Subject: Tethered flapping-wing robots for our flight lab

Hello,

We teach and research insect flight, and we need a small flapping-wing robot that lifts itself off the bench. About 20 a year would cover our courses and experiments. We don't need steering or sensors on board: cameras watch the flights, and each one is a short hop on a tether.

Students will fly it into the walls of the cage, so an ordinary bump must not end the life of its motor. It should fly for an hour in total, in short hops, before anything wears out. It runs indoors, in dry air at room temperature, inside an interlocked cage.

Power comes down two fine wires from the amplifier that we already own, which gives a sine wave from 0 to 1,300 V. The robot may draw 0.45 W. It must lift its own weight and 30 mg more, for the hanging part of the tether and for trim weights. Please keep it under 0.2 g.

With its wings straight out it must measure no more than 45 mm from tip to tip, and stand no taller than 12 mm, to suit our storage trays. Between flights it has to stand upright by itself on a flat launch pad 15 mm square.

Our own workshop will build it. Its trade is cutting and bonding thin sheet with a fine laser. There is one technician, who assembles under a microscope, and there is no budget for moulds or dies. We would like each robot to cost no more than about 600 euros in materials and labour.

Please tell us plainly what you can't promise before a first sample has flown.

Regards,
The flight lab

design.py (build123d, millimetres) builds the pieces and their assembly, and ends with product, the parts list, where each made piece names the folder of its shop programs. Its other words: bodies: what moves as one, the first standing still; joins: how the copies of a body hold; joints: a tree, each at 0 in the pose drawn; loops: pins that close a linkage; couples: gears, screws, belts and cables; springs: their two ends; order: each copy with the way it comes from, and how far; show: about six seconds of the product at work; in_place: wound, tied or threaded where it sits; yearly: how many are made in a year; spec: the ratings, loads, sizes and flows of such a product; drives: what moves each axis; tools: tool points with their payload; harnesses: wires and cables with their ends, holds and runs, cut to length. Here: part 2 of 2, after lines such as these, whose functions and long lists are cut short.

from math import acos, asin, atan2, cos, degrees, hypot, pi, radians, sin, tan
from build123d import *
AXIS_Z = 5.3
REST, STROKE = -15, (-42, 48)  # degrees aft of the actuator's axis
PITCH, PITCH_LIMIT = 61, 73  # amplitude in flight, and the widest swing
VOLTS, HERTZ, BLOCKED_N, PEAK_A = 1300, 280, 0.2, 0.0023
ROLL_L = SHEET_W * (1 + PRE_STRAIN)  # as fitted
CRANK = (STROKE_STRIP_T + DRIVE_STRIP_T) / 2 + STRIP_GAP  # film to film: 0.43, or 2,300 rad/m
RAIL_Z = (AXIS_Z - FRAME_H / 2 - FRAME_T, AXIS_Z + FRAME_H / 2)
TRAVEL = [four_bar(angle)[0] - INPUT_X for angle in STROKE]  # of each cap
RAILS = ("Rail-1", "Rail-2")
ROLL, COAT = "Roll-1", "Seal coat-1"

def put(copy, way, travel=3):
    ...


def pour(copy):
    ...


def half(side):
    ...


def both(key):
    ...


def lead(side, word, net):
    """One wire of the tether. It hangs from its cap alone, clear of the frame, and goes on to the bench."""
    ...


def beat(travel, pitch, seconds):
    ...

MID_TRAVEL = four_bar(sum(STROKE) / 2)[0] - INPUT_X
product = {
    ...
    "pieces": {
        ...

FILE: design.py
        "Left contact": {"bought": "liquid conductive carbon resin adhesive, signal end", "finish": "#4a423c plastic", "material": "resin", "grams": 0.0007},
        "Seal coat": {"bought": "insulating silicone resin adhesive, Shore 00-30, for the roll's seam", "finish": "#0e0f16 plastic",
                      "material": "silicone", "grams": 0.009},
        "Right flare": {"bought": "insulating silicone resin adhesive, ground end", "finish": "#4a423c plastic", "material": "silicone", "grams": 0.002},
        "Left flare": {"bought": "insulating silicone resin adhesive, signal end", "finish": "#4a423c plastic", "material": "silicone", "grams": 0.002},
        "Disc fillet": {"bought": "liquid cyanoacrylate resin adhesive, for a disc", "finish": "#161616 plastic", "material": "resin", "grams": 0.0005},
        "Silver bead": {"bought": "conductive silver epoxy", "finish": "#c4bab0 plastic", "material": "resin", "grams": 0.0004},
        "Post fillet": {"bought": "liquid cyanoacrylate resin adhesive, for a post", "finish": "#161616 plastic", "material": "resin", "grams": 0.00008},
        "Leg fillet": {"bought": "liquid cyanoacrylate resin adhesive, for a leg", "finish": "#161616 plastic", "material": "resin", "grams": 0.00007},
        "Connector fillet": {"bought": "liquid cyanoacrylate resin adhesive, for a connector", "finish": "#4a423c plastic", "material": "resin", "grams": 0.00007},
        "Guide potting": {"bought": "liquid epoxy resin adhesive, for a guide strip's end", "finish": "#161616 plastic", "material": "resin", "grams": 0.00005},
        "Waist thread": {"bought": "polyester thread 0.28 x 28", "finish": "black fabric", "material": "fabric", "grams": 0.0014},
        "Upper tie": {"bought": "polyester thread 0.28 x 12", "finish": "black fabric", "material": "fabric", "grams": 0.0006},
        "Lower tie": {"bought": "polyester thread 0.28 x 13", "finish": "black fabric", "material": "fabric", "grams": 0.0006}},
    "bodies": {"frame": ["Rail-1"], **half(1)["bodies"], **half(-1)["bodies"]},
    "joins": [[a, b, "glue"] for a, b in [*both("glued"), (ROLL, COAT)]]
    + [["Waist thread-1", copy, "tie"] for copy in (RAILS[0], ROLL, COAT)]
    + [["Waist thread-1", RAILS[1], "glue"]]  # tied round this rail too; glue locks its knot there
    + [[copy, "Waist thread-1", "tie"] for copy in ("Upper tie-1", "Lower tie-1")],
    "joints": both("joints"),
    "loops": both("loops"),
    "drives": [{"joint": "right end", "by": [ROLL, "Right contact-1"], "rated": BLOCKED_N, "peak": BLOCKED_N,
                "speed": round(pi * HERTZ * (TRAVEL[1] - TRAVEL[0]))}],
    # No gearing: tied at its waist, the roll moves both ends alike
    "couples": [{"follows": "left end", "drive": "right end", "ratio": 1, "between": ["Left contact-1", "Right contact-1"]}],
    # The roll is its own return spring: 9.5 long when free, and stretched to 9.69; its seal coat stretches with it
    "springs": [{"copy": ROLL, "from": ["left end", [-ROLL_L / 2, 0, AXIS_Z]], "to": ["right end", [ROLL_L / 2, 0, AXIS_Z]]}, *both("springs")],
    # Supply: one rail, 0 to 1,300 V at 280 Hz and 2.3 mA peak, from the bench amplifier, which has the
    # current trip, the discharge resistor and the stop button. The robot carries no board, cell or sensor.
    # Circuit: signal lead, left bead, left contact, three electrodes; across the silicone to the
    # other three electrodes, right contact, right bead, ground lead. The connectors insulate the frame.
    # The outermost electrode is ground, but the left cap is bare and live: the robot runs only in an interlocked enclosure.
    "harnesses": [lead(-1, "left", "Signal"), lead(1, "right", "Ground")],
    "order": [
        {"put": ["Rail-1"]}, *both("column"), *both("guide"), put("Rail-2", (0, 0, 1)), *both("corners"),
        {"group": "actuator", "steps": [*[{"put": [f"{name}-1"], "in_place": "wound"} for name in ("Roll", "Signal electrodes", "Ground electrodes")],
                                        pour(COAT), *both("capping")]},
        put("@actuator", (0, -1, 0), 6),
        *both("transmission"),
        *[{"put": [copy], "in_place": "tied"} for copy in ("Waist thread-1", "Upper tie-1", "Lower tie-1")],
        *both("wing"),
        {"group": "stand", "steps": [{"put": ["Stand cross-1"]}, put("Stand leg-1", (0, 0, 1)), put("Stand leg-2", (0, 0, 1))]},
        put("@stand", (0, 0, -1)), *both("leg")],
    "show": [beat(MID_TRAVEL, -PITCH, 0.45), beat(TRAVEL[1], 0, 0.45), beat(MID_TRAVEL, PITCH, 0.45), beat(TRAVEL[0], 0, 0.45)] * 3 + [beat(0, 0, 0.5)],
    "tools": [{"on": "Rail-1", "at": [0, 0, RAIL_Z[0]], "payload_kg": 0.00003}],  # spare lift, for tether and trim
    "spec": {"grams": 0.16,
             "volts": VOLTS, "watts": 0.45,
             "loads": [{"joint": "right end", "newtons": BLOCKED_N}],
             # Blocked torque at mid-stroke; toward the ends of the stroke the wing's momentum does the work
             "work": [{"drive": "right end", "by": "motor", "out": "right stroke", "travel": STROKE[1] - STROKE[0], "newtons": BLOCKED_N * CRANK, "rated": BLOCKED_N}]},
}
